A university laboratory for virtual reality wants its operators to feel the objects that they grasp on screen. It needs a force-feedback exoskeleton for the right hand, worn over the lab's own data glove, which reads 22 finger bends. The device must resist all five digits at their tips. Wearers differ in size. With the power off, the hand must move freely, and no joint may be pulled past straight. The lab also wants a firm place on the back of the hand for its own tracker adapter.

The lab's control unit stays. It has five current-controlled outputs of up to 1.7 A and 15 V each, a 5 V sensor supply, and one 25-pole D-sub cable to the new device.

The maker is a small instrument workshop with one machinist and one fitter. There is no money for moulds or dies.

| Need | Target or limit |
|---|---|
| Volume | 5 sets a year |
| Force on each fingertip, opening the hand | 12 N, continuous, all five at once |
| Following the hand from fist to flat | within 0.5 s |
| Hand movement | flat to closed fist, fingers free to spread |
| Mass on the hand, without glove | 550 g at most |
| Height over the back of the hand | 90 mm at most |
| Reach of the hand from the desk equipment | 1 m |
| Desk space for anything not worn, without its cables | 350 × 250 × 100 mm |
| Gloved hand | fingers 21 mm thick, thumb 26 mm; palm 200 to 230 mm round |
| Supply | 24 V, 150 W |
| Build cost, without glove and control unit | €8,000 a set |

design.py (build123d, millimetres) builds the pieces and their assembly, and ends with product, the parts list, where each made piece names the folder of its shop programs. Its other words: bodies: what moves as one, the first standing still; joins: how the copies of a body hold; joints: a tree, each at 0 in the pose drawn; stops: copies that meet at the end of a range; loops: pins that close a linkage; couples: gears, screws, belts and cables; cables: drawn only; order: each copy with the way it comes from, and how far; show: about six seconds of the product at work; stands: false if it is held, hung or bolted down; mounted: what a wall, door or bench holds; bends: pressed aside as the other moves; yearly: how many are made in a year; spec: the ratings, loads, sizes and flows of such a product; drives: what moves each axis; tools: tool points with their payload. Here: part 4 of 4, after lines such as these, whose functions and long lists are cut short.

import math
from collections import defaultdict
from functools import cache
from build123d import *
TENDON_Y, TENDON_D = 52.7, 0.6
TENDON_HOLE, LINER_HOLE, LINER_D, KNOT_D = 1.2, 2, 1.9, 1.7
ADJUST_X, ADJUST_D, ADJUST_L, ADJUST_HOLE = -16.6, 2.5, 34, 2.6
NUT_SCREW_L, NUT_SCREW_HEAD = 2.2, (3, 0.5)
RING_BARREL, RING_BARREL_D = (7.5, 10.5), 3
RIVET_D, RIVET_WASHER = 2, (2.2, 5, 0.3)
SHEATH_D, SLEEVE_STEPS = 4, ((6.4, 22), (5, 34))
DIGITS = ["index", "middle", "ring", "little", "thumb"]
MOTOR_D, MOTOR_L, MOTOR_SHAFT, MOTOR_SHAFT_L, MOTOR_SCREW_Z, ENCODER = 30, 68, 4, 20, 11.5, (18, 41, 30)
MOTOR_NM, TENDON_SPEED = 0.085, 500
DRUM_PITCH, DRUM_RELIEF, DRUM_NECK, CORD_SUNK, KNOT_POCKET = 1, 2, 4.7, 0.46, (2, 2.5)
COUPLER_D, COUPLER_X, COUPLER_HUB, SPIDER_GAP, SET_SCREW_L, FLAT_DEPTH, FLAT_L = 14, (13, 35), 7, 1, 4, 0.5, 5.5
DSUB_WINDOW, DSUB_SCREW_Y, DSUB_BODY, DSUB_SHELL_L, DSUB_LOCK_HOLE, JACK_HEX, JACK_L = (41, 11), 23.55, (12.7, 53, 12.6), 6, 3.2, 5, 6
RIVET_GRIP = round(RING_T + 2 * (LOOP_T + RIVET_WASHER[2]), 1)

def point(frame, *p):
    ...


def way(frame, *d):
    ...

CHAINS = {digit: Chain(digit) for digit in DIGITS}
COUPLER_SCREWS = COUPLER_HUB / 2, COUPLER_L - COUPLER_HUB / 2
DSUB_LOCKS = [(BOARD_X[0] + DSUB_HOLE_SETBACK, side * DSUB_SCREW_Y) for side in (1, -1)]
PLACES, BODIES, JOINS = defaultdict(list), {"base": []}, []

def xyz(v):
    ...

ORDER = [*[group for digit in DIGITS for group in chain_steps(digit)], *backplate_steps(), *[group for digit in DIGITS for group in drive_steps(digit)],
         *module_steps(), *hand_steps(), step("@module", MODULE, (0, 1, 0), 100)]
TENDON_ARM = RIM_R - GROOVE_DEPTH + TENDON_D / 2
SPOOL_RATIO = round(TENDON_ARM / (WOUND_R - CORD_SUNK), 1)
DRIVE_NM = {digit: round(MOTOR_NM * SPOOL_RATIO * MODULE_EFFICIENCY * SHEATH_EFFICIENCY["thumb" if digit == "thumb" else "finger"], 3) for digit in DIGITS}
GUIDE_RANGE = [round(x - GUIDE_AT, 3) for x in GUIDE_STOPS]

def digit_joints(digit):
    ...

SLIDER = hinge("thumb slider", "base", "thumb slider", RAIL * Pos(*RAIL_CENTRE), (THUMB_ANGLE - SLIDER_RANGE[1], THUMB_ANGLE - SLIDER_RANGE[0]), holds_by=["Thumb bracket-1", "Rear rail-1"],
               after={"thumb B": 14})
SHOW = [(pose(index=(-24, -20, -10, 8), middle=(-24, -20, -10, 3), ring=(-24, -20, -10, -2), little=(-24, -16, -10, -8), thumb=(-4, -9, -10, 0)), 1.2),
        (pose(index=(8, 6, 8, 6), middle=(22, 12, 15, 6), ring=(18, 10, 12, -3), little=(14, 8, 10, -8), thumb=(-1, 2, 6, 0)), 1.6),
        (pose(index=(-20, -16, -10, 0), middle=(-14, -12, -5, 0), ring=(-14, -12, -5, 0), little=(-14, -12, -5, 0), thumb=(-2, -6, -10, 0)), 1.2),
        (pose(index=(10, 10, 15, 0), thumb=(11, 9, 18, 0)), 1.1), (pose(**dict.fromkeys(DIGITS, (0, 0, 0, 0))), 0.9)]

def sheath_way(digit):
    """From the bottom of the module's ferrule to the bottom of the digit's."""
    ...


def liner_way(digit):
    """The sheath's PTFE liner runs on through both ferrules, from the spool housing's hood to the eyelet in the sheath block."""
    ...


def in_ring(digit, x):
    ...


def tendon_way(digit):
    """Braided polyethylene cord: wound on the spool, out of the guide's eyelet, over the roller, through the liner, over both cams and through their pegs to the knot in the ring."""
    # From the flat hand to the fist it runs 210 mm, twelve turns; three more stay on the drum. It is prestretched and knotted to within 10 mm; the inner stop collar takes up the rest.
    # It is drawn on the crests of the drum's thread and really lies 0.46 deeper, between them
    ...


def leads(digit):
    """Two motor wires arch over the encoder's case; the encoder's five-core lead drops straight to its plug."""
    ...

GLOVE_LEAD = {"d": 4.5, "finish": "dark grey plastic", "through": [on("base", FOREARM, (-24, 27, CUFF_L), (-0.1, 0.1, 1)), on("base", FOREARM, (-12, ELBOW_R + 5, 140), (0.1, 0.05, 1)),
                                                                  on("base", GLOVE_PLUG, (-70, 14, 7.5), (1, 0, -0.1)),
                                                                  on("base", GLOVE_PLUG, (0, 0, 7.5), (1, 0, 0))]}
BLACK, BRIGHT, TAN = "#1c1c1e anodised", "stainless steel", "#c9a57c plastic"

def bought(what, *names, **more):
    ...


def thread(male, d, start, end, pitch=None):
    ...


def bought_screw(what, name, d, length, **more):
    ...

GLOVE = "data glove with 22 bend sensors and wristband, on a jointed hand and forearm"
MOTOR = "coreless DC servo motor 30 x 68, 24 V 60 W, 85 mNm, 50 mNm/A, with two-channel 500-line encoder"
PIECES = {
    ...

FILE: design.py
    **bought("adhesive-lined heat-shrink boot 6.4 to 3.5 mm", "Strain relief", material="rubber", finish="#2a2a2c rubber"),
    **bought("crimp ring terminal, eye 2 mm", "Tendon ring", material="copper", finish=BRIGHT),
    **bought("ceramic eyelet, polished alumina, bore 1, shank 2.5", "Eyelet", grams=0.06, finish="#3a3a3c plastic"),
    **bought("ISO7089 M2", "Rivet washer", finish=BRIGHT),
    **bought(f"RIVET {RIVET_D}x{RIVET_GRIP}", "Loop rivet", finish=BRIGHT),
    **bought("flanged ball bearing MF85ZZ 5 x 8 x 2.5, clearance MC4", "Cam bearing outer ring", "Cam bearing inner ring", material="bearing steel 100Cr6"),
    **bought("flanged ball bearing F624ZZ 4 x 13 x 5, clearance MC4", "Spool bearing outer ring", "Spool bearing inner ring", material="bearing steel 100Cr6"),
    **bought("ball bearing 624ZZ 4 x 13 x 5, clearance MC4", "Floating bearing outer ring", "Floating bearing inner ring", material="bearing steel 100Cr6"),
    **bought("V-groove ball bearing V623ZZ 3 x 12 x 4", "Guide roller", "Guide roller inner ring", material="bearing steel 100Cr6"),
    **bought("shim ring 3 x 6 x 0.5, steel, DIN 988", "Roller shim", material="spring steel", finish=BRIGHT),
    **bought("backlash-free jaw coupling 14 x 22, bores 4 and 4, spider 80 Shore A, 0.7 Nm, 1.4 Nm peak, for 0.15 mm of offset", "Coupler", material="aluminium 7075-T6", finish="aluminium",
             threads=[thread(False, 3, (0, COUPLER_D / 2, z), (0, MOTOR_SHAFT / 2, z)) for z in COUPLER_SCREWS]),
    **bought(f"ROD M{ADJUST_D}x{ADJUST_L}", "Band screw", finish=BRIGHT),
    **bought("ISO7380 M3x4", "Pivot screw", finish=BRIGHT),
    **bought("ISO7380 M3x6", "Module screw", "Retainer screw", finish=BRIGHT),
    **bought("ISO7380 M3x8", "Long module screw", finish=BRIGHT),
    **bought("serrated conical lock washer M3, 3.2 x 5.5 x 0.45, Schnorr S", "Lock washer", material="stainless spring steel 301", finish=BRIGHT),
    **bought("ISO7380 M3x12", "Collar screw", finish=BRIGHT),
    **bought_screw("countersunk cross-recess screw M2 x 5", "Plate screw", 2, 5, finish="blackened steel"),
    **bought_screw("countersunk cross-recess screw M2 x 6", "Saddle screw", 2, 6, finish="blackened steel"),
    **bought("ISO10642 M2x10", "Rail foot screw", finish=BRIGHT),
    **bought("ISO10642 M3x6", "Bracket screw"),
    **bought("ISO10642 M3x8", "Tracker screw"),
    **bought_screw(f"wafer-head cross-recess screw M1.6 x {NUT_SCREW_L}", "Band nut screw", 1.6, NUT_SCREW_L, finish=BRIGHT),
    **bought("ISO4762 M2x6", "Dog screw"),
    **bought("ISO4762 M3x8", "Motor screw"),
    **bought("ISO4762 M3x10", "Roller screw"),
    **bought("ISO4026 M3x4", "Set screw"),
    **bought("ISO4032 M3", "Foot nut", finish=BRIGHT),
    **bought("ISO10511 M3", "Swivel nut", finish=BRIGHT),
    **bought("ISO10511 M4", "Spool nut", finish=BRIGHT),
    **bought("ISO2338 2x6", "Tail pin", finish=BRIGHT),
    **bought("ISO2338 3x20", "Roller pin", finish=BRIGHT),
    **bought_screw("knurled thumb screw DIN 653 M3 x 20", "Rail thumb screw", 3, 20, finish=BRIGHT),
    **bought_screw(f"D-sub jack screw M3 x {JACK_L}", "Jack screw", 3, JACK_L, finish=BRIGHT),
    **bought("CLINCH M3", "Clinch nut", finish=BRIGHT),
    **bought("STANDOFF M3x8", "Standoff", finish=BRIGHT),
    **bought("rubber foot 15 x 8, screw hole M3, 5 kg", "Rubber foot", material="rubber", finish="black rubber"),
    **bought(MOTOR, "Motor", grams=240, finish="dark grey paint", threads=[thread(False, 3, (x, 0, 0), (x, 0, -5)) for x in (MOTOR_SCREW_Z, -MOTOR_SCREW_Z)]),
    **bought(MOTOR, "Motor rotor", grams=50, finish=BRIGHT),
    **bought("D-sub connector, 25 poles, right angle, 5 A a pole: the 24 V and 5 V supply inlet", "Module connector", grams=12, finish=BRIGHT,
             threads=[thread(False, 3, (0, y, DSUB_BODY[2] / 2), (JACK_L, y, DSUB_BODY[2] / 2)) for _, y in DSUB_LOCKS]),
    **bought("socket JST B2B-XH-A, 3 A", "Motor socket", material="PA6", finish="white plastic"),
    **bought("socket JST B5B-XH-A, 3 A", "Encoder socket", material="PA6", finish="white plastic"),
    **bought("plug JST XHP-2, 3 A", "Motor plug", material="PA6", finish="white plastic"),
    **bought("plug JST XHP-5, 3 A", "Encoder plug", material="PA6", finish="white plastic"),
    **bought("D-sub plug of the data glove", "Glove plug", material="ABS", finish="dark grey plastic"),
    **bought(GLOVE, "Forearm", finish="#d9a88c plastic", grams=400),
    **bought(GLOVE, "Wristband", material="fabric", finish="#161617 rubber", grams=25),
    **bought(GLOVE, "Glove lamp", finish="#c0281e plastic", grams=0.1),
    **{name: {"bought": GLOVE, "material": "fabric", "finish": TAN, "grams": grams} for name, grams in [
        ("Glove palm", 200), ("Index root", 12), ("Middle root", 12), ("Ring root", 10), ("Little root", 10), ("Thumb root", 25), ("Finger middle", 7), ("Little middle", 6), ("Thumb middle", 10),
        ("Finger tip", 5), ("Little tip", 4), ("Thumb tip", 8)]},
}

product = {
    "name": "Force-feedback hand exoskeleton",
    "yearly": 5,
    "pieces": PIECES,
    "bodies": BODIES,
    "joins": JOINS,
    "joints": [SLIDER, *[joint for digit in DIGITS for joint in digit_joints(digit)]],
    "loops": [{"between": [f"{digit} front cam", f"{digit} middle"], "at": xyz(point(chain.band, 0, 0, z)), "axis": xyz(way(chain.band, 0, 0, 1))} for digit, chain in CHAINS.items() for z in (-10, 10)],
    # The cloth round the thumb's root gives way as the thumb moves.
    "bends": [[copy, "Thumb root-1"] for copy in ("Pad-1", "Pad binding-1", "Shell-1", "Palm strap-1", "Strap loop tape-1", "Strap fastener-1", "Wrist strap-1", "Wrist loop tape-1", "Wrist fastener-1")],
    # The spool follows the rear cam's share of the tendon's run; pivots C and D and the fingertip add theirs, and the tendon turns the idle roller too
    "couples": [couple for k, digit in enumerate(DIGITS, 1) for couple in (
        {"follows": f"{digit} T", "drive": f"{digit} B", "ratio": -SPOOL_RATIO, "cable": True},
        {"follows": f"{digit} guide", "drive": f"{digit} T", "ratio": -DRUM_PITCH / 360, "between": [f"Tendon guide-{k}", f"Spool shaft-{k}"]})],
    "stops": [{"joint": f"{digit} guide", "at": end, "between": [f"{name}-{2 * k + n - 1}" for name in ("Guide dog", "Stop collar")]} for k, digit in enumerate(DIGITS, 1) for n, end in enumerate(GUIDE_RANGE)],
    # Each motor pulls its tendon and can't push. The pull ends on the fingertip and loads B, C and D together; it is stated at B, on the rear cam's radius
    # 85 mNm on the 2.84 mm drum is 30 N. Roller, eyelet and guide pass 0.89 with the hand flat, 0.97 in a grasp and 0.95 in the fist; the liner passes 0.72, the thumb's 0.67. That leaves 19 N at B or more, the thumb 18.
    # The cams' grooves (friction 0.093) pass 0.91 flat, 0.66 in a grasp (257 degrees of wrap) and 0.61 in the fist (300). Winding in, 12 N at the fingertip takes 1.2 A flat, 1.5 A in a grasp and 1.65 A in the fist.
    # Standing or paying out, friction helps the motor, and 12 N takes 0.3 to 0.4 A. The control unit has the wrap from the glove and the direction from the encoder, and so caps the pull at 12 N both ways.
    # The amplifiers give no more than the motor's continuous current, so there is no peak above the rating. The encoder's zero is taken on the inner stop, at 0.2 A and 20 mm/s.
    # Speed limit: the control unit winds no faster than 500 mm/s, 176 rad/s. A spool that runs past that, as when a tendon parts or a loop slips off, has its amplifier switched off and is reported.
    # Whatever the control unit does, the amplifiers' 15 V hold a motor to 300 rad/s. Full speed at full current takes 13 V, or 14.4 V when the 2.5 ohm winding is hot.
    # The inner stop limits the tendon's whole length, not a single joint. The joints are guarded by the cap, and by the glove: the control unit drops a tendon's pull when a joint of its digit reads past straight.
    "drives": [{"joint": f"{digit} B", "by": [f"Motor-{k}", f"Motor rotor-{k}"], "rated": DRIVE_NM[digit], "peak": DRIVE_NM[digit],
                "speed": round(math.degrees(TENDON_SPEED / TENDON_ARM)), "brake": False} for k, digit in enumerate(DIGITS, 1)],
    "tools": [{"on": f"Tendon ring-{k}", "at": xyz(chain.eye.position), "payload_kg": 1.2} for k, chain in enumerate(CHAINS.values(), 1)],
    # Electrics. The force control unit is a cabinet of its own and is left out; its cable ends at the module's 25-pole connector.
    # Motor rail: 24 V, 150 W from the control unit, through five current amplifiers, each limited in hardware to 1.7 A and to 15 V at the motor. The latching stop button there cuts this rail, and the tendons go slack.
    # Logic rail: 5 V, 0.3 A from the control unit, fused on the board, for five encoders and two line buffers.
    # Each motor: amplifier, two poles of the connector to itself (1.7 A at most on each), 2.5 A fuse, 3 A plug, red and black wire. There are no brakes and no fan.
    # The fuse carries 1.8 A for good at 60 C. It guards wires and plugs against a failed amplifier or a short, and opens within 5 s at 5 A; the rail gives 6.2 A.
    # Each encoder: grey five-core lead, plug, Schmitt buffer, two poles of the connector, counter input of the control unit.
    # The glove's 22 sensors, switch and lamp: its own lead and plug, to the glove's interface in the control unit.
    "cables": [*[{"d": TENDON_D, "finish": "dark grey plastic", "through": tendon_way(digit)} for digit in DIGITS],
               *[{"d": KNOT_D, "finish": "dark grey plastic", "through": [in_ring(digit, RING_BARREL[0] - x) for x in (0, KNOT_D)]} for digit in DIGITS],
               *[{"d": LINER_D, "finish": "white plastic", "through": liner_way(digit)} for digit in DIGITS],
               *[{"d": SHEATH_D, "finish": "black plastic", "through": sheath_way(digit)} for digit in DIGITS], *[lead for digit in DIGITS for lead in leads(digit)], GLOVE_LEAD],
    "order": ORDER,
    "show": [{"move": {**move, "thumb slider": 0}, "seconds": seconds} for move, seconds in SHOW],
    "stands": False,
    "mounted": ["Forearm-1"],
    "spec": {"grams": 454 + 2900 + 780, "volts": 24, "watts": 150},
}
